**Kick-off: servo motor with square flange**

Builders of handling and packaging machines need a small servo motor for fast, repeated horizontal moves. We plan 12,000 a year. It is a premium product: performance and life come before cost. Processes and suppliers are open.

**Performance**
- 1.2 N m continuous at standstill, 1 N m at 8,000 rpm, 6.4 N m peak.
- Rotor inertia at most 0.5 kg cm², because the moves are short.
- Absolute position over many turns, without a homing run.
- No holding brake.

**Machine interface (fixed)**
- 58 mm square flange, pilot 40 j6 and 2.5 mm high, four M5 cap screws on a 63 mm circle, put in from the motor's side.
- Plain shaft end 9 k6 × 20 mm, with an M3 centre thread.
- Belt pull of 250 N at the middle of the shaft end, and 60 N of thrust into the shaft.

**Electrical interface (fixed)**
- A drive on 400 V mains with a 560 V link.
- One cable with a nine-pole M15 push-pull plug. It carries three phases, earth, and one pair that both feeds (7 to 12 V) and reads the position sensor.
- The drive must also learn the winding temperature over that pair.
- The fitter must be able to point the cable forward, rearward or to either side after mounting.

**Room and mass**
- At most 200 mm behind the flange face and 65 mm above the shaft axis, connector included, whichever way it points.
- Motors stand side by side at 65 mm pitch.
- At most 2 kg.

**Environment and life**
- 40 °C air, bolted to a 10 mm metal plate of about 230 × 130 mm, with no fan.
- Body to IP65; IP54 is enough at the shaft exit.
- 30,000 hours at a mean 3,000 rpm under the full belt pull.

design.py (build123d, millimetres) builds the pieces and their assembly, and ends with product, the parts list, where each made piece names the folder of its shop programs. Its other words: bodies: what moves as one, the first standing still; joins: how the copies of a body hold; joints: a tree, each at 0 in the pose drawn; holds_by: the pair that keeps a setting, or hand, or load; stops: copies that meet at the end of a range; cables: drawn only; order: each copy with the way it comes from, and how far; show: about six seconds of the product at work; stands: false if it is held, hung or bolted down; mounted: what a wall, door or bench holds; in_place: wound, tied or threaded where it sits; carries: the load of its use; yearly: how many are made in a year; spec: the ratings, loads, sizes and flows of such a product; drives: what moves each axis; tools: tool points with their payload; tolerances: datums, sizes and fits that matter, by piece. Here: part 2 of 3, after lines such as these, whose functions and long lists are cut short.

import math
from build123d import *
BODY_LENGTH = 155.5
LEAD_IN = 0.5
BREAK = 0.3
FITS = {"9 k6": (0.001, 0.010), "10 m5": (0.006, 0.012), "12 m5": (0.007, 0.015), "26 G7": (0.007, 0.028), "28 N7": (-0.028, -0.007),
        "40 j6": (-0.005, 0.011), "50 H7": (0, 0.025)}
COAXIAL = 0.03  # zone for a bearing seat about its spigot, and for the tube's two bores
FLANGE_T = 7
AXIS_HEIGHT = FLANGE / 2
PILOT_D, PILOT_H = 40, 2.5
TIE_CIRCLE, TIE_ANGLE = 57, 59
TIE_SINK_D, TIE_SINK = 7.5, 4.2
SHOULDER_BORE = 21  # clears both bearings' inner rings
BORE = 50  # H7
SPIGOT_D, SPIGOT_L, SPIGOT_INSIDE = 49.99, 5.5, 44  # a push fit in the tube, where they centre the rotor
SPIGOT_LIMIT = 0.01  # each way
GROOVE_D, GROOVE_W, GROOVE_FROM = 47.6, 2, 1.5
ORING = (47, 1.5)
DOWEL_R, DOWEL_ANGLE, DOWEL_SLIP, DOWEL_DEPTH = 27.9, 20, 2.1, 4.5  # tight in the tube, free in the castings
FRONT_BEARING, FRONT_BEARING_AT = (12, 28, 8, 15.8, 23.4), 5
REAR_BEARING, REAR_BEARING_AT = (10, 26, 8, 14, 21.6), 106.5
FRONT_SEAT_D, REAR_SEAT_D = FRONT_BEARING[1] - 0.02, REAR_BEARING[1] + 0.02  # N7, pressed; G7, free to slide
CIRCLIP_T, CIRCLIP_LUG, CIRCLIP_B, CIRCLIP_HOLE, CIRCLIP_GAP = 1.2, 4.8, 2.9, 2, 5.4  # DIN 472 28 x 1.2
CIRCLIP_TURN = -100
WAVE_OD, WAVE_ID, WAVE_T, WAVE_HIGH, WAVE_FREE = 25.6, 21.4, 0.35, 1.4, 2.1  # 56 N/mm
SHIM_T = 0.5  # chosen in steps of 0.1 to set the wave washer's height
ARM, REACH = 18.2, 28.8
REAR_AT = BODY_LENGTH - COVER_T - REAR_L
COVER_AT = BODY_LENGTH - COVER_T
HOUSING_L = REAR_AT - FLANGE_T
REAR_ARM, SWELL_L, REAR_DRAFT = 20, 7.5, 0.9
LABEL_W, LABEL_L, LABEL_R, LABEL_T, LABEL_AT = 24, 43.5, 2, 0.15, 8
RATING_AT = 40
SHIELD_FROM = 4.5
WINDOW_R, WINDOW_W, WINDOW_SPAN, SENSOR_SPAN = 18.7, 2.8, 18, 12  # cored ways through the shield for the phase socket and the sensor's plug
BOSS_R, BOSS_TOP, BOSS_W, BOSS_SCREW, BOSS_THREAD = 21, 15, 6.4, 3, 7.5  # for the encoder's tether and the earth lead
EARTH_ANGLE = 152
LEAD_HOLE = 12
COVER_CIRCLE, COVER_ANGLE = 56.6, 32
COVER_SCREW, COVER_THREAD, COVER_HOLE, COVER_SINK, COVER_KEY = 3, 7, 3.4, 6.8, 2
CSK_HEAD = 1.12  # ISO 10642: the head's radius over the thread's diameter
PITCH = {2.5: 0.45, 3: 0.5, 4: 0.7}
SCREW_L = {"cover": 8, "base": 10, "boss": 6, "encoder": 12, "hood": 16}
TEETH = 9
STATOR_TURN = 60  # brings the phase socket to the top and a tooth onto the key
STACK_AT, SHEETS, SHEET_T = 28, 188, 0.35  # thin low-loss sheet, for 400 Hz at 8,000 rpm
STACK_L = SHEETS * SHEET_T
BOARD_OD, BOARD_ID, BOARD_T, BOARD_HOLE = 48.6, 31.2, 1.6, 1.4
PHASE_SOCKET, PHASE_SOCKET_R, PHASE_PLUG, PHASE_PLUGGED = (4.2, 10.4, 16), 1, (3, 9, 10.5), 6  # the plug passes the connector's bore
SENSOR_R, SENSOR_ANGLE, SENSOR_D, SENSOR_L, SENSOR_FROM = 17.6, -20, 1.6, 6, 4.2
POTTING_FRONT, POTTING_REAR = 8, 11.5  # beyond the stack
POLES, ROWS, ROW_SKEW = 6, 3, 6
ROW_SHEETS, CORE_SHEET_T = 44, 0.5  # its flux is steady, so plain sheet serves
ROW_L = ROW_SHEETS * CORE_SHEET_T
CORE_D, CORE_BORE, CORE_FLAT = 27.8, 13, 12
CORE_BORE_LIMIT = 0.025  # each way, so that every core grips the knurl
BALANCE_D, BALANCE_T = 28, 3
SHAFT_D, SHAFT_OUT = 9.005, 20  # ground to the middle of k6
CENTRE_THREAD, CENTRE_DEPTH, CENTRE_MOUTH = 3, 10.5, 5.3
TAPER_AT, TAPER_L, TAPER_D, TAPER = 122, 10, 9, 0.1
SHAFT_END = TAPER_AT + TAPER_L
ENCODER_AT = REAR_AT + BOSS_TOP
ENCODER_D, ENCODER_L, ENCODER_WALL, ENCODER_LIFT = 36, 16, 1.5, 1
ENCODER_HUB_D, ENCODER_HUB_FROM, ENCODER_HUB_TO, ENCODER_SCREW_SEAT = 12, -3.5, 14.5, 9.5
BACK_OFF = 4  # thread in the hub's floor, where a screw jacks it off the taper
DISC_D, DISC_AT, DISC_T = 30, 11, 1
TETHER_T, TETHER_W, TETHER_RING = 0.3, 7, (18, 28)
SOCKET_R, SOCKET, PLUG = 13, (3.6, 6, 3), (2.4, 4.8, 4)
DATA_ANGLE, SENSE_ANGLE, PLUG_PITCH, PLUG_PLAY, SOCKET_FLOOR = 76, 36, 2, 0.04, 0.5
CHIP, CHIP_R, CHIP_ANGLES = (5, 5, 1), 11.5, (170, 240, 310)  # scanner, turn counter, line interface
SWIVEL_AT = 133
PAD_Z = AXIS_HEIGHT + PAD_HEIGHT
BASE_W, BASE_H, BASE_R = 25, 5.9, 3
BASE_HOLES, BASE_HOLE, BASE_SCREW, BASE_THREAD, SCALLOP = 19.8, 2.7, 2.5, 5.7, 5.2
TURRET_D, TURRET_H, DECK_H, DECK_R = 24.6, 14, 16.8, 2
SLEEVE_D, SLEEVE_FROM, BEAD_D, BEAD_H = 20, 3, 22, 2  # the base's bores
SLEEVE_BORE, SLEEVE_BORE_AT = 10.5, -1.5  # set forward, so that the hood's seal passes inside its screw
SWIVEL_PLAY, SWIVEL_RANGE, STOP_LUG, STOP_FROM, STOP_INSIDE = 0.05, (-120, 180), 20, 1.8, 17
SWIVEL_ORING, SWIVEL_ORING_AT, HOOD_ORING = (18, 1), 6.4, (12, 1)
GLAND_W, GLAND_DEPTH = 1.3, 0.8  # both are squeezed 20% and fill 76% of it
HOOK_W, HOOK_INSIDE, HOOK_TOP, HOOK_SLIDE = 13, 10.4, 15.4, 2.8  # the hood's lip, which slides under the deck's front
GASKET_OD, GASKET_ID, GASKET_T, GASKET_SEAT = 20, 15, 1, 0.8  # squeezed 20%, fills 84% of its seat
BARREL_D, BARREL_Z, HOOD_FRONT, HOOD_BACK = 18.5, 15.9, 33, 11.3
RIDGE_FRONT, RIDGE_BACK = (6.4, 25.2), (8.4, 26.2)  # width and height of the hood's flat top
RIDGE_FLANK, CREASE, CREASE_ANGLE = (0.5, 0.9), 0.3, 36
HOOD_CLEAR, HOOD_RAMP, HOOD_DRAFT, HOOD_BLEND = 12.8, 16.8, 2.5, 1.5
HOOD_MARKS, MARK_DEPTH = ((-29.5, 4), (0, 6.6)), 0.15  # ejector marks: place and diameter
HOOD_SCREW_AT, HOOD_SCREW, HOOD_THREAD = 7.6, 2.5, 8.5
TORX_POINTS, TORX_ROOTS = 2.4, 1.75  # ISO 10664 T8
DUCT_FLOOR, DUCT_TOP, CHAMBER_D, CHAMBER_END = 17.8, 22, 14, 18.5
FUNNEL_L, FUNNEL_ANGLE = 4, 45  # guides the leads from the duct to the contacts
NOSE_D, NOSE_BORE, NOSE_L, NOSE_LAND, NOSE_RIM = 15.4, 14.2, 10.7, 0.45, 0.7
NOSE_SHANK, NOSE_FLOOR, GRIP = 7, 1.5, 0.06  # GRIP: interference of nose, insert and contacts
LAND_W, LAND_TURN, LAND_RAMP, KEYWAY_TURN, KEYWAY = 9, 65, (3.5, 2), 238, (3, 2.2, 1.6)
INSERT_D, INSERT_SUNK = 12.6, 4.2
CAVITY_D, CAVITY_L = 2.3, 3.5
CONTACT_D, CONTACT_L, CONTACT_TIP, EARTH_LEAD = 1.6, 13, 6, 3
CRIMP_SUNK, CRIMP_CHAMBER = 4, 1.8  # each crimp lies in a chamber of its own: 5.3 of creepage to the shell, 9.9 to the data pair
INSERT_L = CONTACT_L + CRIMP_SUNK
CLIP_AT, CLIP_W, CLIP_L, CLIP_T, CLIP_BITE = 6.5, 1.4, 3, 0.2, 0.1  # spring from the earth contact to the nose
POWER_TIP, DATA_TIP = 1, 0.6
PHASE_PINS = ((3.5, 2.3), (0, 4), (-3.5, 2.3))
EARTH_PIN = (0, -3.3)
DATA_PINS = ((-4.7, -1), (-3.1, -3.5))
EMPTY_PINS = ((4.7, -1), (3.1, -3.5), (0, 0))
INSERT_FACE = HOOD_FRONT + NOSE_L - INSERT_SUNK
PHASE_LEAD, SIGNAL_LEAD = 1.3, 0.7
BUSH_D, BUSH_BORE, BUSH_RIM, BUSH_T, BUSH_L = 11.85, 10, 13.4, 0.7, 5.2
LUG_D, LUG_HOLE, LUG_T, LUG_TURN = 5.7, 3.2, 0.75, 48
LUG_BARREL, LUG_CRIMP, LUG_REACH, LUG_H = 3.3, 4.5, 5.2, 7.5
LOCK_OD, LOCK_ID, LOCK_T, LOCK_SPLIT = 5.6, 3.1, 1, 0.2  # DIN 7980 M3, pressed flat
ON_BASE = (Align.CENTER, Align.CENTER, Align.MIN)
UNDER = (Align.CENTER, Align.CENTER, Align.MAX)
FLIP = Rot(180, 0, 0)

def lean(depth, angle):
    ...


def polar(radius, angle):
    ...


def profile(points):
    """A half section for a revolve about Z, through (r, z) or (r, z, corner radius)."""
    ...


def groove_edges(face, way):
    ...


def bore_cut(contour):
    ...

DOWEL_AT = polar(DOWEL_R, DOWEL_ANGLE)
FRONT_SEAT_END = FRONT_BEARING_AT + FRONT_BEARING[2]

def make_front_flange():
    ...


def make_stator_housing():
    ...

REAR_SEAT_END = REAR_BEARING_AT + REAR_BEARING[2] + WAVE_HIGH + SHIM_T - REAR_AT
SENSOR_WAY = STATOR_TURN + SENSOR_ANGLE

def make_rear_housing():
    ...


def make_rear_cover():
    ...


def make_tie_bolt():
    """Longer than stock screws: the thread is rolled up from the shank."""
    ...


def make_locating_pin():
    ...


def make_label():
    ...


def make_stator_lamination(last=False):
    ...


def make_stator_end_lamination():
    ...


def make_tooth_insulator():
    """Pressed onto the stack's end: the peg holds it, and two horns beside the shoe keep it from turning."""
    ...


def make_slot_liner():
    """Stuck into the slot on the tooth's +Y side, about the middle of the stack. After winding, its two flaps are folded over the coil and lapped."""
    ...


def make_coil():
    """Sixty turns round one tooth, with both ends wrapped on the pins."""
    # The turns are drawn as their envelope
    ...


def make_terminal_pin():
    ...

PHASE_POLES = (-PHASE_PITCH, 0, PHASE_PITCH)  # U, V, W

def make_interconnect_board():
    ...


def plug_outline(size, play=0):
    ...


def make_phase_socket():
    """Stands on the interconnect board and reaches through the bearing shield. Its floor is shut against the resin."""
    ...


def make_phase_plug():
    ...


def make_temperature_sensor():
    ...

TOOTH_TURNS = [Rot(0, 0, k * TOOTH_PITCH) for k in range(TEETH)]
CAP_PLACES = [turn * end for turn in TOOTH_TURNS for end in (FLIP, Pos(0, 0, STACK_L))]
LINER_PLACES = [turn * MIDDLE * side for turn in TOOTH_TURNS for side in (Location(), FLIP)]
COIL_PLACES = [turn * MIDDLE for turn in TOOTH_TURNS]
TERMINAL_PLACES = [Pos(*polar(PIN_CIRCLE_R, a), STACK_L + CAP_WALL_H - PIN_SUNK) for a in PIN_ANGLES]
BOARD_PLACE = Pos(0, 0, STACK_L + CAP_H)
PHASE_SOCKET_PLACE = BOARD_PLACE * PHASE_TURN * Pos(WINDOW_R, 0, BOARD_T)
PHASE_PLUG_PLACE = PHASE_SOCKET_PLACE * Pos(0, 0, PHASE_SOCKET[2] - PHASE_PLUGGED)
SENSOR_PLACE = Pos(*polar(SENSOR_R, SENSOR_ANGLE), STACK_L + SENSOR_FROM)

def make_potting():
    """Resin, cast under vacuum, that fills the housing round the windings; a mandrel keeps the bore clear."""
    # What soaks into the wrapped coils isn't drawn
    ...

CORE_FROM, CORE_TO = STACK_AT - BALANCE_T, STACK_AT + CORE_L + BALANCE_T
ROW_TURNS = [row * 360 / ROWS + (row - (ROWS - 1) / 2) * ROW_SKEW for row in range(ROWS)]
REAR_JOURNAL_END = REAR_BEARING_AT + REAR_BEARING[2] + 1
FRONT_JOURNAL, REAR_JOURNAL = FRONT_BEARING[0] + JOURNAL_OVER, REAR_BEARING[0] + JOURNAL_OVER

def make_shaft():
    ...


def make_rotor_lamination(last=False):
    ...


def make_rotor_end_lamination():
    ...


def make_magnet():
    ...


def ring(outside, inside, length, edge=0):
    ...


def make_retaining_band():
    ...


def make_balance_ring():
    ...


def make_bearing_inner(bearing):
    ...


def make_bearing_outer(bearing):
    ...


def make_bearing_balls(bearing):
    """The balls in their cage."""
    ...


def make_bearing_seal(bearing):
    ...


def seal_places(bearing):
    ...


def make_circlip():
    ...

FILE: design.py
def make_wave_washer():
    wave = (WAVE_HIGH - WAVE_T) / 2
    rims = [Edge.make_spline([(*polar(d / 2, a), wave + polar(wave, 3 * a)[0]) for a in range(0, 360, 10)], periodic=True) for d in (WAVE_ID, WAVE_OD)]
    with BuildPart() as washer:
        extrude(Face.make_surface_from_curves(*rims), amount=WAVE_T, dir=(0, 0, 1))
    return washer.part


def make_shim():
    return ring(WAVE_OD, SHOULDER_BORE, SHIM_T)


def make_o_ring(bore, cord):
    with BuildPart() as seal:
        Torus((bore + cord) / 2, cord / 2)
    return seal.part


def make_cap_screw(d, length):
    """ISO 4762."""
    head, key = {2.5: (4.5, 2), 3: (5.5, 2.5)}[d]
    with BuildPart() as screw:
        Cylinder(head / 2, d, align=ON_BASE)
        Cylinder(d / 2, length, align=UNDER)
        rims = screw.edges().filter_by(GeomType.CIRCLE).sort_by(Axis.Z)
        chamfer([rims[0], rims[-1]], d / 10)
        with BuildSketch(Plane.XY.offset(d)):
            RegularPolygon(key / 2, 6, major_radius=False)
        extrude(amount=-0.55 * d, mode=Mode.SUBTRACT)
    return screw.part


def countersunk_screw(d, length, drive):
    head = CSK_HEAD * d
    with BuildPart() as screw:
        revolve(bore_cut([(head, 0), (d / 2, d / 2 - head), (d / 2, d / 10 - length), (0.4 * d, -length)]), Axis.Z)
        extrude(drive, amount=-0.44 * d, mode=Mode.SUBTRACT)
    return screw.part


def make_cover_screw():
    """ISO 10642."""
    with BuildSketch() as drive:
        RegularPolygon(COVER_KEY / 2, 6, major_radius=False)
    return countersunk_screw(COVER_SCREW, SCREW_L["cover"], drive.sketch)


def make_hood_screw():
    scallop = TORX_POINTS / 6
    with BuildSketch() as drive:
        Circle(TORX_POINTS / 2)
        with PolarLocations(TORX_ROOTS / 2 + scallop, 6):
            Circle(scallop, mode=Mode.SUBTRACT)
    return countersunk_screw(HOOD_SCREW, SCREW_L["hood"], drive.sketch)


def make_earth_terminal():
    """Its barrel is bent up square, so that the lead leaves rearward."""
    back, neck = LUG_REACH + LUG_BARREL / 2, 0.7 * LUG_BARREL
    with BuildPart() as lug:
        with BuildSketch():
            Circle(LUG_D / 2)
            Rectangle(back, neck, align=(Align.MIN, Align.CENTER))
            Circle(LUG_HOLE / 2, mode=Mode.SUBTRACT)
        extrude(amount=LUG_T)
        with Locations((back, 0, 0)):
            Box(LUG_T, neck, LUG_H - LUG_CRIMP + BREAK, align=(Align.MAX, Align.CENTER, Align.MIN))
        fillet(lug.edges().filter_by(Axis.Y).group_by(Axis.X)[-1].sort_by(Axis.Z)[0], LUG_T)
        with Locations((LUG_REACH, 0, LUG_H)):
            Cylinder(LUG_BARREL / 2 - 0.05, LUG_CRIMP, align=UNDER)
            Cylinder(LUG_BARREL / 2 - LUG_T + 0.05, LUG_CRIMP, align=UNDER, mode=Mode.SUBTRACT)
    return lug.part


def make_lock_washer():
    with BuildPart() as washer:
        add(ring(LOCK_OD, LOCK_ID, LOCK_T))
        Box(LOCK_OD, LOCK_SPLIT, LOCK_T, align=(Align.MAX, Align.CENTER, Align.MIN), mode=Mode.SUBTRACT)
    return washer.part


# ---------------------------------------------------------------- encoder

ENCODER_TOP = ENCODER_LIFT + ENCODER_L
HUB_FLOOR = SHAFT_END - ENCODER_AT + 0.5
ENCODER_RACE = [(ENCODER_HUB_D / 2 + out, z) for out, z in ((0, 2.5), (2, 2.5), (2, 8), (0, 8))]


def make_encoder_body():
    hub, r, inside = ENCODER_HUB_D / 2 + 0.03, ENCODER_D / 2, ENCODER_D / 2 - ENCODER_WALL
    with BuildPart() as body:
        revolve(profile([(hub, ENCODER_LIFT), (r, ENCODER_LIFT, LEAD_IN), (r, ENCODER_TOP), (inside, ENCODER_TOP), (inside, ENCODER_TOP - BOARD_T), (inside - 1, ENCODER_TOP - BOARD_T),
                         (inside - 1, DISC_AT - 1.5), (hub, DISC_AT - 1.5), *[(r + 0.03, z) for r, z in reversed(ENCODER_RACE)]]), Axis.Z)
        with Locations((0, 0, TETHER_T)), PolarLocations(sum(TETHER_RING) / 4, 2, start_angle=90):  # rivets across the wings
            Cylinder(2, ENCODER_LIFT - TETHER_T, align=ON_BASE)
    return body.part


def make_encoder_hub():
    """Hollow shaft with a 1:10 socket and the code disc."""
    r, socket = ENCODER_HUB_D / 2, lambda z: (TAPER_D - TAPER * (ENCODER_AT + z - TAPER_AT)) / 2
    with BuildPart() as hub:
        revolve(profile([(socket(ENCODER_HUB_FROM), ENCODER_HUB_FROM), (r, ENCODER_HUB_FROM, BREAK), *ENCODER_RACE, (r, DISC_AT), (DISC_D / 2, DISC_AT), (DISC_D / 2, DISC_AT + DISC_T), (r, DISC_AT + DISC_T),
                         (r, ENCODER_HUB_TO), (3.2, ENCODER_HUB_TO), (3.2, ENCODER_SCREW_SEAT), (BACK_OFF / 2, ENCODER_SCREW_SEAT), (BACK_OFF / 2, HUB_FLOOR), (socket(HUB_FLOOR), HUB_FLOOR)]), Axis.Z)
    return hub.part


def make_encoder_tether():
    with BuildPart() as tether:
        with BuildSketch():
            Circle(TETHER_RING[1] / 2)
            RectangleRounded(2 * BOSS_R + 5, TETHER_W, 3)
            Circle(TETHER_RING[0] / 2, mode=Mode.SUBTRACT)
            with PolarLocations(BOSS_R, 2):
                SlotCenterToCenter(1, LUG_HOLE, rotation=90, mode=Mode.SUBTRACT)
        extrude(amount=TETHER_T)
    return tether.part


SOCKET_PLACES = [Pos(*polar(SOCKET_R, a), ENCODER_TOP) * Rot(0, 0, a) for a in (DATA_ANGLE, SENSE_ANGLE)]


def make_encoder_board():
    with BuildPart() as board:
        with Locations((0, 0, ENCODER_TOP - BOARD_T)):
            add(ring(ENCODER_D - 2 * ENCODER_WALL, ENCODER_HUB_D + 1, BOARD_T))
        with Locations((0, 0, ENCODER_TOP)), Locations(*[Rot(0, 0, a) * Pos(CHIP_R, 0) for a in CHIP_ANGLES]):
            Box(*CHIP, align=ON_BASE)
    return board.part


def make_encoder_socket():
    with BuildPart() as socket:
        Box(*SOCKET, align=ON_BASE)
        extrude(Pos(0, 0, SOCKET_FLOOR) * plug_outline(PLUG, PLUG_PLAY), amount=SOCKET[2], mode=Mode.SUBTRACT)
    return socket.part


def make_encoder_plug():
    with BuildPart() as plug:
        extrude(Pos(0, 0, SOCKET_FLOOR) * plug_outline(PLUG), amount=PLUG[2] - SOCKET_FLOOR)
        with Locations((0, 0, PLUG[2])), GridLocations(0, PLUG_PITCH, 1, 2):
            Hole(SIGNAL_LEAD / 2 + 0.1, 1)
    return plug.part


# ---------------------------------------------------------------- connector

def stop_sector(start, span, play):
    """The stop lug under the swivel's bead, or the track that it runs in."""
    inside, outside = STOP_INSIDE / 2 + play, BEAD_D / 2 - play
    with BuildPart() as sector:
        revolve(profile([(inside, STOP_FROM + play), (outside, STOP_FROM + play), (outside, SLEEVE_FROM), (inside, SLEEVE_FROM)]).rotate(Axis.Z, start), Axis.Z, span)
    return sector.part


def hook(play):
    """The hood's lip, or with play its pocket under the deck. It takes a pull on the plug, which would else pry at the screw."""
    with BuildPart() as lip:
        with BuildSketch(Plane.XY.offset(HOOK_TOP)):
            Rectangle(HOOK_W + 2 * play, TURRET_D, align=(Align.CENTER, Align.MAX))
            Circle(HOOD_CLEAR, mode=Mode.INTERSECT)
            Circle(HOOK_INSIDE - play, mode=Mode.SUBTRACT)
        extrude(amount=TURRET_H + SWIVEL_PLAY - play - HOOK_TOP)
    return lip.part


def make_connector_base():
    sleeve, bead = SLEEVE_D / 2, BEAD_D / 2
    with BuildPart() as base:
        with BuildSketch():
            RectangleRounded(BASE_W, BASE_W, BASE_R)
        extrude(amount=BASE_H)
        fillet(base.edges().group_by(Axis.Z)[-1], BREAK)
        with BuildSketch(Plane.XY.offset(BASE_H - 1)):
            Circle(TURRET_D / 2)
        extrude(amount=TURRET_H - BASE_H + 1)
        chamfer(base.edges().group_by(Axis.Z)[-1], BREAK)
        with Locations((0, 0, BASE_H)), GridLocations(BASE_HOLES, BASE_HOLES, 2, 2):
            Cylinder(SCALLOP / 2, TURRET_H, align=ON_BASE, mode=Mode.SUBTRACT)
            Hole(BASE_HOLE / 2)
        revolve(bore_cut([(GASKET_OD / 2 + 0.5, 0), (GASKET_OD / 2 + 0.5, GASKET_SEAT), (LEAD_HOLE / 2, GASKET_SEAT), (LEAD_HOLE / 2, SLEEVE_FROM), (bead, SLEEVE_FROM),
                          (bead, SLEEVE_FROM + BEAD_H), (sleeve, SLEEVE_FROM + BEAD_H), (sleeve, TURRET_H)]), Axis.Z, mode=Mode.SUBTRACT)
        add(stop_sector(SWIVEL_RANGE[0] - STOP_LUG / 2, SWIVEL_RANGE[1] - SWIVEL_RANGE[0] + STOP_LUG, 0), mode=Mode.SUBTRACT)
    return base.part


def make_connector_swivel():
    sleeve, bead, deck = SLEEVE_D / 2 - SWIVEL_PLAY, BEAD_D / 2 - SWIVEL_PLAY, TURRET_D / 2
    floor, low, high = SLEEVE_D / 2 - GLAND_DEPTH, SWIVEL_ORING_AT - GLAND_W / 2, SWIVEL_ORING_AT + GLAND_W / 2
    with BuildPart() as swivel:
        revolve(bore_cut([(bead, SLEEVE_FROM), (bead, SLEEVE_FROM + BEAD_H), (sleeve, SLEEVE_FROM + BEAD_H), (sleeve, low), (floor, low), (floor, high), (sleeve, high),
                          (sleeve, TURRET_H), (deck, TURRET_H, BREAK), (deck, DECK_H, DECK_R)]), Axis.Z)
        add(stop_sector(-STOP_LUG / 2, STOP_LUG, SWIVEL_PLAY))
        add(hook(SWIVEL_PLAY), mode=Mode.SUBTRACT)
        with Locations((0, 0, TURRET_H)), GridLocations(BASE_HOLES, BASE_HOLES, 2, 2):
            Cylinder(SCALLOP / 2, TURRET_H, align=ON_BASE, mode=Mode.SUBTRACT)
        with Locations((0, SLEEVE_BORE_AT, DECK_H - GLAND_DEPTH)):
            Hole(SLEEVE_BORE / 2)
            add(ring(sum(HOOD_ORING) + GLAND_W, sum(HOOD_ORING) - GLAND_W, GLAND_DEPTH), mode=Mode.SUBTRACT)
        with Locations((0, HOOD_SCREW_AT, DECK_H)):
            Cylinder(HOOD_SCREW / 2, HOOD_THREAD, align=UNDER, mode=Mode.SUBTRACT)
    return swivel.part


def across(y):
    """A plane across the barrel, y ahead of the swivel, that faces the nose's way."""
    return Plane.XZ.offset(y).shift_origin((0, -y, BARREL_Z))


def ridge_height(y):
    return RIDGE_FRONT[1] + (RIDGE_BACK[1] - RIDGE_FRONT[1]) * (y + HOOD_FRONT) / (HOOD_FRONT + HOOD_BACK)


def make_connector_hood():
    r, rim, slope = BARREL_D / 2, TURRET_D / 2 + SWIVEL_PLAY, math.degrees(math.atan(ridge_height(1) - ridge_height(0)))
    with BuildPart() as hood:
        for y, (width, height) in ((HOOD_FRONT, RIDGE_FRONT), (-HOOD_BACK, RIDGE_BACK)):
            top, half = height - BARREL_Z, width / 2
            with BuildSketch(across(y)) as section:
                with BuildLine():
                    shoulder, ledge = polar(r, CREASE_ANGLE), polar(r - CREASE, CREASE_ANGLE + 3)
                    foot = (half + RIDGE_FLANK[0], top - RIDGE_FLANK[1])
                    ThreePointArc((-shoulder[0], shoulder[1]), (0, -r), shoulder)
                    Polyline(foot, (half, top), (-half, top), (-foot[0], foot[1]))
                    for side in (-1, 1):
                        Line((side * shoulder[0], shoulder[1]), (side * ledge[0], ledge[1]))
                        SagittaArc((side * foot[0], foot[1]), (side * ledge[0], ledge[1]), side * CREASE)
                make_face()
                fillet(section.vertices().group_by(Axis.Y)[-1], LEAD_IN)
        loft(ruled=True)
        with BuildPart(mode=Mode.INTERSECT):  # the round back, blended into the top
            crown = RIDGE_BACK[1] + 0.2
            revolve(bore_cut([(HOOD_BACK + lean(BARREL_Z, HOOD_DRAFT), 0), (HOOD_BACK - lean(crown - BARREL_Z, HOOD_DRAFT), crown, HOOD_BLEND)]), Axis.Z)
            Box(2 * TURRET_D, 2 * HOOD_FRONT, 2 * crown, align=(Align.CENTER, Align.MAX, Align.MIN))
        revolve(bore_cut([(rim, DECK_H, DECK_R), (rim, TURRET_H), (HOOD_CLEAR, TURRET_H), (HOOD_CLEAR, BASE_H + 4.5), (HOOD_RAMP, BASE_H + 2.7), (HOOD_RAMP, 0)]), Axis.Z, mode=Mode.SUBTRACT)
        Box(TURRET_D, TURRET_D, DECK_H, align=(Align.CENTER, Align.MIN, Align.MIN), mode=Mode.SUBTRACT)  # flat at the back, to slide over the deck
        add(hook(0))
        with BuildSketch(across(HOOD_FRONT)):
            Circle(CHAMBER_D / 2)
        extrude(amount=CHAMBER_END - HOOD_FRONT, mode=Mode.SUBTRACT)
        with BuildSketch(across(CHAMBER_END)):
            Circle(CHAMBER_D / 2)
        extrude(amount=FUNNEL_L, dir=(0, 1, 0), taper=FUNNEL_ANGLE, mode=Mode.SUBTRACT)
        with BuildSketch(Plane.XY.offset(DUCT_FLOOR)):
            with Locations((0, (SLEEVE_BORE_AT - CHAMBER_END) / 2)):
                SlotCenterToCenter(CHAMBER_END + SLEEVE_BORE_AT, SLEEVE_BORE, rotation=90)
        extrude(amount=DUCT_TOP - DUCT_FLOOR, mode=Mode.SUBTRACT)
        with Locations((0, SLEEVE_BORE_AT, DECK_H)):  # the duct's only opening lies inside the O-ring
            Cylinder(SLEEVE_BORE / 2, DUCT_FLOOR - DECK_H, align=ON_BASE, mode=Mode.SUBTRACT)
        with Locations((0, HOOD_SCREW_AT, HOOD_SCREW_Z)):
            CounterSinkHole(BASE_HOLE / 2, CSK_HEAD * HOOD_SCREW, counter_sink_angle=90)
        for y, d in HOOD_MARKS:
            with Locations(Pos(0, y, ridge_height(y) - MARK_DEPTH) * Rot(slope, 0, 0)):
                Cylinder(d / 2, 1, align=ON_BASE, mode=Mode.SUBTRACT)
    return hood.part


HOOD_SCREW_Z = ridge_height(HOOD_SCREW_AT) - 0.2


def make_connector_nose():
    """Along Z from the hood's face, with three lands whose curved edges lead the plug's ring home."""
    r, seat, shank, rim, half, tip = NOSE_D / 2, (INSERT_D - GRIP) / 2, (CHAMBER_D + GRIP) / 2, BARREL_D / 2 - 0.2, LAND_W / 2, NOSE_L - BREAK
    with BuildPart() as nose:
        with BuildSketch(Plane.XZ.offset(r * 2 / 3)):
            with BuildLine():
                low, high = (-half, NOSE_RIM + LAND_RAMP[0]), (half - LAND_RAMP[1], tip)
                Polyline(low, (-half, NOSE_RIM), (half, NOSE_RIM), (half, tip), high)
                SagittaArc(high, low, -1.2)
            make_face()
        land = extrude(amount=r / 2, mode=Mode.PRIVATE)
        with PolarLocations(0, 3, start_angle=LAND_TURN):
            add(land)
        Cylinder(r + NOSE_LAND, NOSE_L, align=ON_BASE, mode=Mode.INTERSECT)
        Cylinder(r, NOSE_L, align=ON_BASE)
        revolve(bore_cut([(shank - BREAK, -NOSE_SHANK), (shank, 1 - NOSE_SHANK), (shank, 0), (rim, 0), (rim, NOSE_RIM, BREAK), (r - 1, NOSE_RIM)]), Axis.Z)
        revolve(bore_cut([(seat, -NOSE_SHANK), (seat, NOSE_FLOOR), (seat + BREAK, NOSE_FLOOR + BREAK), (NOSE_BORE / 2, NOSE_FLOOR + BREAK),
                          (NOSE_BORE / 2, NOSE_L - 0.2), (NOSE_BORE / 2 + 0.2, NOSE_L)]), Axis.Z, mode=Mode.SUBTRACT)
        with Locations((0, 0, NOSE_L)), PolarLocations(r, 1, start_angle=KEYWAY_TURN):
            Box(*KEYWAY, mode=Mode.SUBTRACT)
    return nose.part


def make_connector_insert():
    """From its face backward. The unused cavities are blind."""
    used = [*PHASE_PINS, EARTH_PIN, *DATA_PINS]
    with BuildPart() as insert:
        Cylinder(INSERT_D / 2, INSERT_L, align=UNDER)
        chamfer(insert.edges().sort_by(Axis.Z)[0], BREAK)
        with Locations(*used, *EMPTY_PINS):
            Cylinder(CAVITY_D / 2, CAVITY_L, align=UNDER, mode=Mode.SUBTRACT)
        with Locations(*[Pos(*pin, -INSERT_L) * FLIP for pin in used]):
            CounterBoreHole((CONTACT_D - GRIP) / 2, CRIMP_CHAMBER / 2, CRIMP_SUNK)
        with Locations((*EARTH_PIN, -CLIP_AT)):
            Box(CLIP_W, INSERT_D, CLIP_L, align=(Align.CENTER, Align.MAX, Align.MAX), mode=Mode.SUBTRACT)
    return insert.part


def make_earth_clip():
    """A hairpin in the insert's pocket. One leg presses on the earth contact, the other on the nose's bare bore."""
    top, bottom = EARTH_PIN[1] - CONTACT_D / 2 + CLIP_BITE, (GRIP - INSERT_D) / 2 - CLIP_BITE
    high = top - bottom
    with BuildPart() as clip:
        with BuildSketch(Plane.YZ):
            with Locations(((top + bottom) / 2, -CLIP_AT)):
                SlotOverall(2 * CLIP_L, high, rotation=90)
                SlotOverall(2 * (CLIP_L - CLIP_T), high - 2 * CLIP_T, rotation=90, mode=Mode.SUBTRACT)
                Rectangle(high, CLIP_L, align=(Align.CENTER, Align.MIN), mode=Mode.SUBTRACT)
        extrude(amount=CLIP_W / 2, both=True)
    return clip.part


def make_contact(tip_d):
    """From its tip backward."""
    with BuildPart() as contact:
        revolve(bore_cut([(tip_d / 2, 0, tip_d * 0.4), (tip_d / 2, -CONTACT_TIP), (CONTACT_D / 2, -CONTACT_TIP - LEAD_IN), (CONTACT_D / 2, -CONTACT_L)]), Axis.Z)
    return contact.part


def make_lead_bush():
    """Lines the housing's lead hole. Its rim is caught under the connector's base."""
    r, bore = BUSH_D / 2, BUSH_BORE / 2
    with BuildPart() as bush:
        revolve(profile([(bore, BUSH_T, BREAK), (BUSH_RIM / 2, BUSH_T), (BUSH_RIM / 2, 0), (r, 0), (r, 1 - BUSH_L), (r - BREAK, -BUSH_L), (bore, -BUSH_L, BREAK)]), Axis.Z)
    return bush.part


def make_connector_gasket():
    return ring(GASKET_OD, GASKET_ID, GASKET_T)


# ---------------------------------------------------------------- assembly

def at(y, turn=0):
    """On the motor's axis, y behind the flange face."""
    return Plane(origin=(0, y, AXIS_HEIGHT), x_dir=(-1, 0, 0), z_dir=(0, 1, 0)).location * Rot(0, 0, turn)


STATOR = at(STACK_AT, STATOR_TURN)
ENCODER = at(ENCODER_AT)
CONNECTOR = Pos(0, SWIVEL_AT, PAD_Z)
INSERT = CONNECTOR * across(INSERT_FACE).location
EARTH = at(ENCODER_AT) * Pos(*polar(BOSS_R, EARTH_ANGLE)) * Rot(0, 0, LUG_TURN)
ROW_PLACES = [at(STACK_AT + row * ROW_L, turn) for row, turn in enumerate(ROW_TURNS)]
MAGNET_PLACES = [row * Pos(0, 0, ROW_L / 2) * Rot(0, 0, 360 / POLES * k) for row in ROW_PLACES for k in range(POLES)]
GROOVE_MIDDLE = GROOVE_FROM + GROOVE_W / 2

if __name__ == "__main__":
    stator_sheet, rotor_sheet, magnet = make_stator_lamination(), make_rotor_lamination(), make_magnet()
    stator_end, rotor_end = make_stator_end_lamination(), make_rotor_end_lamination()
    insulator, liner, coil, pin = make_tooth_insulator(), make_slot_liner(), make_coil(), make_terminal_pin()
    balance_ring, o_ring, socket, plug = make_balance_ring(), make_o_ring(*ORING), make_encoder_socket(), make_encoder_plug()
    tie_bolt, cover_screw, locating_pin = make_tie_bolt(), make_cover_screw(), make_locating_pin()
    base_screw, boss_screw = make_cap_screw(BASE_SCREW, SCREW_L["base"]), make_cap_screw(BOSS_SCREW, SCREW_L["boss"])
    power_contact, data_contact = make_contact(POWER_TIP), make_contact(DATA_TIP)
    assembly = Compound(children=[
        at(0) * make_front_flange(),  # Front flange-1
        at(FLANGE_T) * make_stator_housing(),  # Stator housing-1
        at(REAR_AT) * make_rear_housing(),  # Rear housing-1
        at(COVER_AT) * make_rear_cover(),  # Rear cover-1
        *[at(TIE_SINK) * place * FLIP * tie_bolt for place in PolarLocations(TIE_CIRCLE / 2, 4, TIE_ANGLE)],  # Tie bolt
        *[at(y) * Pos(*DOWEL_AT) * locating_pin for y in (FLANGE_T, REAR_AT)],  # Locating pin
        *[at(BODY_LENGTH - COVER_SINK / 2 + CSK_HEAD * COVER_SCREW) * place * cover_screw for place in PolarLocations(COVER_CIRCLE / 2, 4, COVER_ANGLE)],  # Cover screw
        *[at(y) * o_ring for y in (FLANGE_T + GROOVE_MIDDLE, REAR_AT - GROOVE_MIDDLE, COVER_AT - GROOVE_MIDDLE)],  # O-ring
        Pos(0, LABEL_AT + LABEL_L / 2, AXIS_HEIGHT + REACH) * make_label(),  # Warning label-1
        Pos(REACH, RATING_AT + LABEL_L / 2, AXIS_HEIGHT) * Rot(0, 90, 0) * make_label(),  # Rating label-1
        at(0) * make_shaft(),  # Shaft-1
        *[at(y) * balance_ring for y in (CORE_FROM, CORE_TO - BALANCE_T)],  # Balance ring
        *[place * magnet for place in MAGNET_PLACES],  # Magnet
        at(STACK_AT) * make_retaining_band(),  # Retaining band-1
        at(FRONT_BEARING_AT) * make_bearing_inner(FRONT_BEARING),  # Front bearing inner ring-1
        at(FRONT_BEARING_AT) * make_bearing_outer(FRONT_BEARING),  # Front bearing outer ring-1
        at(FRONT_BEARING_AT) * make_bearing_balls(FRONT_BEARING),  # Front bearing balls-1
        *[at(FRONT_BEARING_AT) * place * make_bearing_seal(FRONT_BEARING) for place in seal_places(FRONT_BEARING)],  # Front bearing seal
        at(FRONT_BEARING_AT - CIRCLIP_T, CIRCLIP_TURN) * make_circlip(),  # Circlip-1
        at(REAR_BEARING_AT) * make_bearing_inner(REAR_BEARING),  # Rear bearing inner ring-1
        at(REAR_BEARING_AT) * make_bearing_outer(REAR_BEARING),  # Rear bearing outer ring-1
        at(REAR_BEARING_AT) * make_bearing_balls(REAR_BEARING),  # Rear bearing balls-1
        *[at(REAR_BEARING_AT) * place * make_bearing_seal(REAR_BEARING) for place in seal_places(REAR_BEARING)],  # Rear bearing seal
        at(REAR_BEARING_AT + REAR_BEARING[2]) * make_wave_washer(),  # Wave washer-1
        at(REAR_AT + REAR_SEAT_END - SHIM_T) * make_shim(),  # Shim-1
        *[STATOR * place * insulator for place in CAP_PLACES],  # Tooth insulator
        *[STATOR * place * liner for place in LINER_PLACES],  # Slot liner
        *[STATOR * place * coil for place in COIL_PLACES],  # Coil
        *[STATOR * place * pin for place in TERMINAL_PLACES],  # Terminal pin
        STATOR * BOARD_PLACE * make_interconnect_board(),  # Interconnect board-1
        STATOR * PHASE_SOCKET_PLACE * make_phase_socket(),  # Phase socket-1
        STATOR * PHASE_PLUG_PLACE * make_phase_plug(),  # Phase plug-1
        STATOR * SENSOR_PLACE * make_temperature_sensor(),  # Temperature sensor-1
        STATOR * make_potting(),  # Potting-1
        EARTH * make_earth_terminal(),  # Earth terminal-1
        EARTH * Pos(0, 0, LUG_T) * make_lock_washer(),  # Lock washer-1

        EARTH * Pos(0, 0, LUG_T + LOCK_T) * boss_screw,  # Earth screw-1
        ENCODER * make_encoder_body(),  # Encoder body-1
        ENCODER * make_encoder_hub(),  # Encoder hub-1
        ENCODER * make_encoder_tether(),  # Encoder tether-1
        ENCODER * make_encoder_board(),  # Encoder board-1
        *[ENCODER * place * socket for place in SOCKET_PLACES],  # Encoder socket
        *[ENCODER * place * plug for place in SOCKET_PLACES],  # Encoder plug
        at(ENCODER_AT + ENCODER_SCREW_SEAT) * make_cap_screw(CENTRE_THREAD, SCREW_L["encoder"]),  # Encoder screw-1
        *[at(ENCODER_AT + TETHER_T) * place * boss_screw for place in PolarLocations(BOSS_R, 2)],  # Tether screw
        CONNECTOR * Pos(0, 0, (GASKET_SEAT - GASKET_T) / 2) * make_connector_gasket(),  # Connector gasket-1
        CONNECTOR * make_lead_bush(),  # Lead bush-1
        CONNECTOR * make_connector_base(),  # Connector base-1
        CONNECTOR * make_connector_swivel(),  # Connector swivel-1
        CONNECTOR * Pos(0, 0, SWIVEL_ORING_AT) * make_o_ring(*SWIVEL_ORING),  # Swivel O-ring-1
        CONNECTOR * Pos(0, SLEEVE_BORE_AT, DECK_H - GLAND_DEPTH / 2) * make_o_ring(*HOOD_ORING),  # Hood O-ring-1
        CONNECTOR * make_connector_hood(),  # Connector hood-1
        CONNECTOR * across(HOOD_FRONT).location * make_connector_nose(),  # Connector nose-1
        INSERT * make_connector_insert(),  # Connector insert-1
        INSERT * make_earth_clip(),  # Earth clip-1
        *[INSERT * Pos(x, y, lead) * power_contact for (x, y), lead in [*[(p, 0) for p in PHASE_PINS], (EARTH_PIN, EARTH_LEAD)]],  # Power contact
        *[INSERT * Pos(x, y) * data_contact for x, y in DATA_PINS],  # Data contact
        CONNECTOR * Pos(0, HOOD_SCREW_AT, HOOD_SCREW_Z) * make_hood_screw(),  # Hood screw-1
        *[CONNECTOR * Pos(0, 0, BASE_H) * place * base_screw for place in GridLocations(BASE_HOLES, BASE_HOLES, 2, 2)],  # Connector screw
        *[row * Pos(0, 0, ROW_L - CORE_SHEET_T) * rotor_end for row in ROW_PLACES],  # Rotor end lamination
        *[STATOR * turn * Pos(0, 0, STACK_L - SHEET_T) * stator_end for turn in TOOTH_TURNS],  # Stator end lamination
        *[row * Pos(0, 0, i * CORE_SHEET_T) * rotor_sheet for row in ROW_PLACES for i in range(ROW_SHEETS - 1)],  # Rotor lamination
        *[STATOR * turn * Pos(0, 0, i * SHEET_T) * stator_sheet for turn in TOOTH_TURNS for i in range(SHEETS - 1)],  # Stator lamination
    ])


# ---------------------------------------------------------------- product

AHEAD, BACK, UP = [0, -1, 0], [0, 1, 0], [0, 0, 1]
PAINT = "#5b6a7b paint"
BEND = 5  # radius of the leads' bends
LANES = {"phases": (3.2, 1.7, 0.2), "earth": -1.3, "data": (-3.7, -2.8)}  # side by side through the swivel
LOOP_R, LOOP_ANGLE = 19.3, 112  # slack beside the encoder: 20 mm or more, for plugging in and for the swivel's twist
RUNS = (7, 5.5, 4)  # where U, V and W run across, behind their plug
DIVE_FROM = 12  # where the leads leave the hood's duct, ahead of the swivel
LOOP_AT = SWIVEL_AT + BEND


def copies(name, count, first=1):
    return [f"{name}-{n}" for n in range(first, first + count)]


def point(place):
    return [round(v, 2) for v in place.position]


def heading(place, way):
    return [round(v, 3) for v in (place * Pos(way)).position - place.position]


def round_axis(radius, angle, y):
    return point(at(y) * Pos(*polar(radius, angle)))


def round_heading(angle, slant):
    """Round the motor's axis by slant degrees, and otherwise rearward."""
    along, around = polar(1, slant)
    return heading(at(0, angle), (0, around, along))


def lane_angle(lane):
    return 90 + math.degrees(math.asin(lane / LOOP_R))


def slack_loop(lane):
    """The turn of a lead's loop, and its way forward to the lead hole."""
    radius = LOOP_R * math.radians(LOOP_ANGLE - lane_angle(lane))
    return [["frame", round_axis(LOOP_R, LOOP_ANGLE, LOOP_AT + radius), round_heading(LOOP_ANGLE, -90)], ["frame", round_axis(LOOP_R, lane_angle(lane), LOOP_AT), AHEAD]]


def to_contact(lane, cavity, lead=0):
    """From the housing's lead hole up the swivel's bore, where the leads twist, and along the hood into a crimp contact's chamber."""
    level = PAD_Z + TURRET_H + BEND
    return [["frame", [lane, SWIVEL_AT, AXIS_HEIGHT + LOOP_R + BEND], UP], ["swivel", [lane, SWIVEL_AT, level - BEND], UP], ["swivel", [lane, SWIVEL_AT - BEND, level], AHEAD],
            ["swivel", [lane, SWIVEL_AT - DIVE_FROM, level], AHEAD], *[["swivel", point(INSERT * Pos(*cavity, z)), AHEAD] for z in (-INSERT_L, lead - CONTACT_L)]]


def phase_lead(pole, run, lane, cavity):
    mouth = point(STATOR * PHASE_PLUG_PLACE * Pos(0, pole, PHASE_PLUG[2]))
    return [["frame", mouth, BACK], ["frame", round_axis(LOOP_R, LOOP_ANGLE, mouth[1] + run), round_heading(LOOP_ANGLE, 90)],
            ["frame", round_axis(LOOP_R, 2 * LOOP_ANGLE - lane_angle(lane), LOOP_AT), BACK], *slack_loop(lane), *to_contact(lane, cavity)]


def earth_lead():
    barrel = [["frame", point(EARTH * Pos(LUG_REACH, 0, z)), BACK] for z in (LUG_H, LOOP_AT - ENCODER_AT)]
    return [*barrel, *slack_loop(LANES["earth"]), *to_contact(LANES["earth"], EARTH_PIN, EARTH_LEAD)]


def from_plug(socket, side):
    """Out of an encoder plug, and in a loop forward past the encoder's rim."""
    mouth, rim = ENCODER * SOCKET_PLACES[socket] * Pos(0, side * PLUG_PITCH / 2, PLUG[2]), ENCODER_D / 2 + 2 - SOCKET_R
    return [["frame", point(mouth), BACK], ["frame", point(mouth * Pos(rim / 2, 0, rim / 2)), heading(mouth, (1, 0, 0))], ["frame", point(mouth * Pos(rim, 0, 0)), AHEAD]]


def data_lead(side, lane, cavity):
    return [*from_plug(0, side), ["frame", [lane, LOOP_AT, AXIS_HEIGHT + ENCODER_D / 2 + 2], AHEAD], *to_contact(lane, cavity)]


def sensor_lead(side):
    top, beside = STACK_AT + STACK_L, SENSOR_WAY + side * 1.2
    return [*from_plug(1, side), ["frame", round_axis(ENCODER_D / 2 + 2, beside, ENCODER_AT), AHEAD], ["frame", round_axis(WINDOW_R, beside, REAR_AT + SWELL_L), AHEAD],
            ["frame", round_axis(WINDOW_R, beside, REAR_AT + SHIELD_FROM), AHEAD], ["frame", round_axis(SENSOR_R, beside, top + POTTING_REAR + 0.5), AHEAD],
            ["frame", round_axis(SENSOR_R, beside, top + SENSOR_FROM + SENSOR_L), AHEAD]]


def put(names, way=None, travel=0):
    return {"put": [names] if isinstance(names, str) else names, **({"from": way, "travel": travel} if way else {})}


def stacked(sheets):
    """Done by the die, which presses each blank onto the one before and drops a finished stack."""
    return [put(sheets[0]), *[put(sheet, BACK, 3) for sheet in sheets[1:]]]


def wound_tooth(k):
    sheets, place = TOOTH_STACKS[k], STATOR * TOOTH_TURNS[k]
    return {"group": f"tooth {k + 1}", "steps": [
        *stacked(sheets), put(f"Tooth insulator-{2 * k + 1}", AHEAD, 10), put(f"Tooth insulator-{2 * k + 2}", BACK, 10),
        put(f"Slot liner-{2 * k + 1}", heading(place, (0, 1, 0)), 10), put(f"Slot liner-{2 * k + 2}", heading(place, (0, -1, 0)), 10),
        put(copies("Terminal pin", 2, 2 * k + 1), BACK, 10), {"put": [f"Coil-{k + 1}"], "in_place": "wound"}]}


def bearing_parts(end):
    return [f"{end} bearing {part}" for part in ("inner ring-1", "outer ring-1", "balls-1", "seal-1", "seal-2")]


def bought(name, material, finish, grams, **more):
    return {"bought": name, "material": material, "finish": finish, "grams": grams, **more}


def fitted(fit, drawn, z, **more):
    """A round face about a piece's Z, with the limits of its fit taken from the size as drawn."""
    nominal = float(fit.split()[0])
    return {"at": [drawn / 2, 0, z], "size": [round(nominal + limit - drawn, 3) for limit in FITS[fit]], **more}


def centred(face, way, *features):
    """A bearing shield's limits, from its joint face and its spigot, which has a land on each side of the groove."""
    lands = [{"at": [SPIGOT_D / 2, 0, z + side * way * LEAD_IN], "size": [-SPIGOT_LIMIT, SPIGOT_LIMIT]} for z, side in zip(groove_edges(face, way), (-1, 1))]
    return {"datums": [[0, DOWEL_R, face], lands[0]["at"]], "features": [*lands, *features]}


TOOTH_STACKS = [[*copies("Stator lamination", SHEETS - 1, k * (SHEETS - 1) + 1), f"Stator end lamination-{k + 1}"] for k in range(TEETH)]
CORE_STACKS = [[*copies("Rotor lamination", ROW_SHEETS - 1, row * (ROW_SHEETS - 1) + 1), f"Rotor end lamination-{row + 1}"] for row in range(ROWS)]
MAGNETS, CONTACTS = copies("Magnet", ROWS * POLES), [*copies("Power contact", 4), *copies("Data contact", 2)]
FRONT_UNIT, REAR_UNIT = [f"deep groove ball bearing {size}, light-contact FKM seals, polyurea grease to 180 C" for size in ("6001-2RS C3, 12 x 28 x 8", "6000-2RS C3, 10 x 26 x 8")]
ENCODER_UNIT = "absolute multi-turn motor encoder 36 mm, 18 bit, two-wire digital link 7-12 V 0.15 A, 12,000 rpm, 115 C with its own heat warning, tether and M4 back-off thread"
RECEPTACLE = "rotatable angled receptacle M15, 9-pole, 630 V 14 A, IP65"
INSERT_UNIT = "9-pole insert for receptacle M15, 630 V, with earthing clip"

product = {
    "name": "Brushless servo motor, 58 mm flange, 1.2 N m",
    "yearly": 12000,
    "pieces": {
        "Front flange": {"folder": "front_flange", "material": "aluminium A380", "finish": "aluminium"},  # its rim is coated like the body
        "Stator housing": {"folder": "stator_housing", "material": "aluminium 6063-T6", "finish": PAINT},
        "Rear housing": {"folder": "rear_housing", "material": "aluminium A380", "finish": PAINT},
        "Rear cover": {"folder": "rear_cover", "material": "aluminium A380", "finish": PAINT},
        "Tie bolt": {"folder": "tie_bolt", "material": "bolt steel 23MnB4", "finish": "zinc steel"},
        "Shaft": {"folder": "shaft", "material": "steel C45", "finish": "bright steel"},
        "Stator lamination": {"folder": "stator_lamination", "material": "electrical steel M270-35A", "finish": "steel"},
        "Stator end lamination": {"folder": "stator_end_lamination", "material": "electrical steel M270-35A", "finish": "steel"},
        "Rotor lamination": {"folder": "rotor_lamination", "material": "electrical steel M400-50A", "finish": "steel"},
        "Rotor end lamination": {"folder": "rotor_end_lamination", "material": "electrical steel M400-50A", "finish": "steel"},
        "Tooth insulator": {"folder": "tooth_insulator", "material": "PBT-GF30 V0", "finish": "#e8e2d0 plastic"},
        "Balance ring": {"folder": "balance_ring", "material": "brass C360", "finish": "brass"},
        "Interconnect board": {"folder": "interconnect_board", "material": "FR4", "finish": "green"},
        "Coil": bought("enamelled copper winding wire 0.45 mm, class H, 60 turns, 1.07 ohm", "copper", "copper", 14.3),
        "Slot liner": bought("self-adhesive aramid slot insulation paper 0.18 mm, creased, cut to 69.8", "aramid paper", "#efe6c8 plastic", 0.24),
        "Phase socket": bought("keyed shrouded board header, 3-pole, 3 mm pitch, 16 high, 600 V 13 A, 150 C", "LCP", "black plastic", 0.9),
        "Phase plug": bought("keyed latching crimp plug, 3-pole, 3 mm pitch, 600 V 13 A, 150 C", "polyamide", "black plastic", 0.6),
        "Terminal pin": bought("knurled solder terminal pin 1.02 x 7.5, tinned", "phosphor bronze", "tin", 0.05),
        "Temperature sensor": bought("Pt1000 temperature sensor 1.6 x 6, double-sleeved for mains windings, two leads", "ceramic", "white plastic", 0.1),
        "Potting": bought("filled epoxy potting resin for vacuum casting, class F, 1.2 W/mK", "epoxy resin", "#3a3026 plastic", 44),  # with what soaks into the coils
        "Magnet": bought("sintered NdFeB loaf magnet N42UH 21.6 x 11 x 2.5, coated", "neodymium", "nickel", 3.8),
        "Retaining band": bought("glass-fibre banding tape with epoxy, 0.2 mm", "glass-fibre tape", "#c9c08a plastic", 2.3),
        "Front bearing inner ring": bought(FRONT_UNIT, "bearing steel", "bright steel", 5),
        "Front bearing outer ring": bought(FRONT_UNIT, "bearing steel", "steel", 10),
        "Front bearing balls": bought(FRONT_UNIT, "bearing steel", "bright steel", 4),
        "Front bearing seal": bought(FRONT_UNIT, "rubber FKM", "black rubber", 0.5),
        "Rear bearing inner ring": bought(REAR_UNIT, "bearing steel", "bright steel", 4.5),
        "Rear bearing outer ring": bought(REAR_UNIT, "bearing steel", "steel", 9),
        "Rear bearing balls": bought(REAR_UNIT, "bearing steel", "bright steel", 4),
        "Rear bearing seal": bought(REAR_UNIT, "rubber FKM", "black rubber", 0.5),
        "Circlip": bought("bore circlip DIN 472 28 x 1.2, groove 29.4 x 1.3", "spring steel", "blackened spring steel", 1.8, flexible=True),
        "Wave washer": bought(f"wave spring washer for bearing 6000, 25.6 x 21.4 x 0.35, {WAVE_FREE} free, 40 N at {WAVE_HIGH}", "spring steel", "bright steel", 0.43, flexible=True),
        "Shim": bought("bearing shim ring 21 x 25.6 x 0.5", "spring steel", "steel", 0.66),
        "O-ring": {"bought": "ORING 47x1.5", "material": "rubber FKM", "finish": "black rubber"},
        "Hood O-ring": {"bought": "ORING 12x1", "material": "rubber FKM", "finish": "black rubber"},
        "Locating pin": bought("slotted spring pin ISO 8752 2 x 8, heavy duty", "spring steel", "oiled spring steel", 0.12, flexible=True),
        "Cover screw": {"bought": "ISO10642 M3x8", "finish": "zinc steel"},
        "Earth screw": {"bought": "ISO4762 M3x6", "finish": "zinc steel"},
        "Encoder screw": {"bought": "ISO4762 M3x12", "finish": "zinc steel"},
        "Tether screw": {"bought": "ISO4762 M3x6", "finish": "zinc steel"},
        "Connector screw": {"bought": "ISO4762 M2.5x10", "finish": PAINT},
        "Hood screw": bought("countersunk Torx screw M2.5 x 16, T8, 8.8", "zinc steel", PAINT, 0.7, threads=[
            {"male": True, "d": HOOD_SCREW, "pitch": PITCH[HOOD_SCREW], "from": [0, 0, -HOOD_SCREW], "to": [0, 0, -SCREW_L["hood"]]}]),
        "Earth terminal": bought("bare crimp ring terminal M3, angled 90 degrees, AWG 22-16", "copper, tinned", "tin", 0.5),
        "Lock washer": bought("spring lock washer M3, DIN 7980, 3.1 x 5.6 x 1", "zinc steel", "zinc steel", 0.13),
        "Encoder body": bought(ENCODER_UNIT, "aluminium", "aluminium", 42),
        "Encoder hub": bought(ENCODER_UNIT, "stainless steel", "bright steel", 12, threads=[
            {"male": False, "d": BACK_OFF, "pitch": PITCH[BACK_OFF], "from": [0, 0, ENCODER_SCREW_SEAT], "to": [0, 0, HUB_FLOOR]}]),
        "Encoder tether": bought(ENCODER_UNIT, "stainless spring steel", "bright steel", 1.1),
        "Encoder board": bought(ENCODER_UNIT, "glass-epoxy board", "#1f4a2c plastic", 4),
        "Encoder socket": bought(ENCODER_UNIT, "polyamide", "white plastic", 0.1),
        "Encoder plug": bought("keyed latching crimp plug, 2-pole, 2 mm pitch, 2 A", "polyamide", "#e8e2d0 plastic", 0.1),
        "Lead bush": bought("insulating cable bush (grommet sleeve) for a 12 mm hole, bore 10, 125 C", "heat-stabilised polyamide 66", "black plastic", 0.25),
        "Connector gasket": bought("flat gasket 15 x 20 x 1, FKM", "rubber FKM", "black rubber", 0.26),
        "Connector base": bought(RECEPTACLE, "zinc", PAINT, 19),
        "Connector swivel": bought(RECEPTACLE, "zinc", PAINT, 22, threads=[
            {"male": False, "d": HOOD_SCREW, "pitch": PITCH[HOOD_SCREW], "from": [0, HOOD_SCREW_AT, DECK_H], "to": [0, HOOD_SCREW_AT, DECK_H - HOOD_THREAD]}]),
        "Swivel O-ring": bought(RECEPTACLE, "rubber FKM", "black rubber", 0.09),
        "Connector hood": bought("hook-on hood of the angled receptacle M15", "zinc", PAINT, 34),
        "Connector nose": bought("push-pull nose of the angled receptacle M15", "brass", "nickel", 6),
        "Connector insert": bought(INSERT_UNIT, "PA6-GF30 V0", "#d2550f plastic", 2.5),
        "Earth clip": bought(INSERT_UNIT, "phosphor bronze", "tin", 0.02, flexible=True),
        "Power contact": bought("crimp pin contact 1 mm, 14 A, gold plated", "brass", "gold", 0.16),
        "Data contact": bought("crimp pin contact 0.6 mm, 3.6 A, gold plated", "brass", "gold", 0.13),
        "Warning label": bought("self-adhesive warning label 24 x 43.5, clear polyester", "PET", "clear", 0.2),
        "Rating label": bought("self-adhesive rating label 24 x 43.5, polyester", "PET", "#c9ccd0 plastic", 0.2),
    },
    "tolerances": {
        "Front flange": centred(FLANGE_T, 1, fitted("40 j6", PILOT_D, -PILOT_H / 2), fitted("28 N7", FRONT_SEAT_D, FRONT_SEAT_END - 1, position=COAXIAL)),
        "Rear housing": centred(0, -1, fitted("26 G7", REAR_SEAT_D, 0, position=COAXIAL)),
        "Stator housing": {"datums": [[0, DOWEL_R, HOUSING_L], [BORE / 2, 0, HOUSING_L / 2]],
                           "features": [fitted("50 H7", BORE, HOUSING_L / 2), fitted("50 H7", BORE, SPIGOT_L / 2, position=COAXIAL)]},
        "Shaft": {"features": [fitted("9 k6", SHAFT_D, -SHAFT_OUT / 2), fitted("12 m5", FRONT_JOURNAL, FRONT_BEARING_AT), fitted("10 m5", REAR_JOURNAL, REAR_JOURNAL_END - 2)]},
        **{sheet: {"features": [{"at": [-CORE_BORE / 2, 0, CORE_SHEET_T / 2], "size": [-CORE_BORE_LIMIT, CORE_BORE_LIMIT]}]} for sheet in ("Rotor lamination", "Rotor end lamination")},
    },
    "bodies": {
        "frame": ["Front flange-1"],
        "rotor": ["Shaft-1", *[sheet for stack in CORE_STACKS for sheet in stack], *MAGNETS, "Retaining band-1", *copies("Balance ring", 2),
                  "Front bearing inner ring-1", "Front bearing balls-1", "Rear bearing inner ring-1", "Rear bearing balls-1", "Encoder hub-1", "Encoder screw-1"],
        "swivel": ["Connector swivel-1", "Connector hood-1", "Connector nose-1", "Connector insert-1", "Earth clip-1", "Hood screw-1", "Hood O-ring-1", "Swivel O-ring-1", *CONTACTS],
    },
    "joins": [
        *[[a, b, "press"] for stack in TOOTH_STACKS + CORE_STACKS for a, b in zip(stack, stack[1:])],  # interlocks
        # The housing's shrink fit carries the torque. It grips the closed ring, not one sheet, so only the potting's bond is listed
        *[[stack[end], "Potting-1", "glue"] for stack in TOOTH_STACKS for end in (0, -1)],
        *[[stack[end], f"Tooth insulator-{2 * k + 1 - end}", "press"] for k, stack in enumerate(TOOTH_STACKS) for end in (0, -1)],
        *[[liner, f"Tooth insulator-{n // 2 * 2 + end}", "glue"] for n, liner in enumerate(copies("Slot liner", 2 * TEETH)) for end in (1, 2)],  # and to every sheet between
        *[[pin, "Stator housing-1", "press"] for pin in copies("Locating pin", 2)],
        *[[stack[end], "Shaft-1", "press"] for stack in CORE_STACKS for end in (0, -1)],  # every sheet between grips the knurl too
        *[[f"Balance ring-{n}", "Shaft-1", "press"] for n in (1, 2)],
        *[["Retaining band-1", magnet, "glue"] for magnet in MAGNETS],  # each magnet is also glued into its pocket, across 44 sheets
        *[[pin, f"Tooth insulator-{n // 2 * 2 + 2}", "press"] for n, pin in enumerate(copies("Terminal pin", 2 * TEETH))],
        *[[pin, other, "solder"] for n, pin in enumerate(copies("Terminal pin", 2 * TEETH)) for other in (f"Coil-{n // 2 + 1}", "Interconnect board-1")],
        ["Phase socket-1", "Interconnect board-1", "solder"],
        *[["Potting-1", other, "glue"] for other in ("Stator housing-1", "Interconnect board-1", "Phase socket-1", "Temperature sensor-1", *copies("Coil", TEETH), *copies("Tooth insulator", 2 * TEETH))],
        ["Front bearing inner ring-1", "Shaft-1", "press"], ["Rear bearing inner ring-1", "Shaft-1", "press"], ["Front bearing outer ring-1", "Front flange-1", "press"],
        ["Circlip-1", "Front flange-1", "snap"],
        ["Encoder screw-1", "Shaft-1", "glue"], ["Hood screw-1", "Connector swivel-1", "glue"],  # medium thread locker, here and on the next line
        *[[screw, "Rear housing-1", "glue"] for screw in (*copies("Tie bolt", 4), *copies("Tether screw", 2), *copies("Connector screw", 4), *copies("Cover screw", 4))],
        ["Encoder board-1", "Encoder body-1", "glue"], *[[f"Encoder socket-{n}", "Encoder board-1", "solder"] for n in (1, 2)],  # fixed inside the unit as sold
        *[[f"Encoder plug-{n}", f"Encoder socket-{n}", "press"] for n in (1, 2)], ["Phase plug-1", "Phase socket-1", "press"],  # they slide in and latch
        ["Connector nose-1", "Connector hood-1", "press"],
        *[[a, b, "press"] for a, b in [("Connector insert-1", "Connector nose-1"), *[(contact, "Connector insert-1") for contact in CONTACTS]]],
        ["Warning label-1", "Stator housing-1", "glue"], ["Rating label-1", "Stator housing-1", "glue"],
    ],
    "joints": [
        {"name": "shaft", "type": "hinge", "on": "frame", "moves": "rotor", "at": [0, 0, AXIS_HEIGHT], "axis": BACK},
        {"name": "swivel", "type": "hinge", "on": "frame", "moves": "swivel", "at": [0, SWIVEL_AT, PAD_Z], "axis": UP, "range": list(SWIVEL_RANGE),
         "holds_by": ["Connector base-1", "Connector swivel-1"]},
    ],
    "stops": [{"joint": "swivel", "at": end, "between": ["Connector swivel-1", "Connector base-1"]} for end in SWIVEL_RANGE],
    # 1.2 N m at standstill with 2.2 A, 1 N m at 8,000 rpm, where it generates 315 V; 6.4 N m at 12 A
    # Hot losses: 67 W at standstill; at 8,000 rpm 47 W in the copper, 25 W in the iron and 5 W of friction. On the rating plate at 40 C the housing reaches 107 C.
    "drives": [{"joint": "shaft", "by": ["Coil-1", "Magnet-1"], "rated": 1.2, "peak": 6.4, "speed": 48000, "brake": False}],
    "tools": [{"on": "Shaft-1", "at": [0, -SHAFT_OUT / 2, AXIS_HEIGHT], "payload_kg": 25}],
    # Supply, all from the drive in its cabinet through the one connector:
    #   phases U, V, W: pulsed from a 560 V link, 2.2 A steady and 12 A peak; power contacts 1-3, AWG 22 ETFE leads for 600 V, phase plug and socket, interconnect board, three coils a phase in star
    #   protective earth: leading power contact 4, AWG 22 lead, ring terminal on a bare boss of the rear housing; bare joint faces earth the other housing pieces
    #   connector shell: the earth clip bonds contact 4 to the nose; nose, hood and deck meet on bare metal, and so do base and pad, so no fault current crosses the swivel
    #   encoder: 7-12 V, 0.15 A and its data on one pair; data contacts 1-2, AWG 28 ETFE leads for 600 V, encoder plug 1
    #   winding temperature: Pt1000 on the encoder's sensor input, encoder plug 2
    # The fuse, the overcurrent and overheat trips and the stop circuit are the drive's, which cuts the phases; this version has no brake.
    "cables": [
        *[{"d": PHASE_LEAD, "finish": f"{colour} plastic", "through": phase_lead(*way)}
          for colour, *way in zip(("black", "brown", "grey"), PHASE_POLES, RUNS, LANES["phases"], PHASE_PINS)],
        {"d": PHASE_LEAD, "finish": "#7fb52a plastic", "through": earth_lead()},
        *[{"d": SIGNAL_LEAD, "finish": f"{colour} plastic", "through": data_lead(side, lane, cavity)}
          for colour, side, lane, cavity in zip(("white", "blue"), (-1, 1), LANES["data"], DATA_PINS)],
        *[{"d": SIGNAL_LEAD, "finish": "red plastic", "through": sensor_lead(side)} for side in (-1, 1)],
    ],
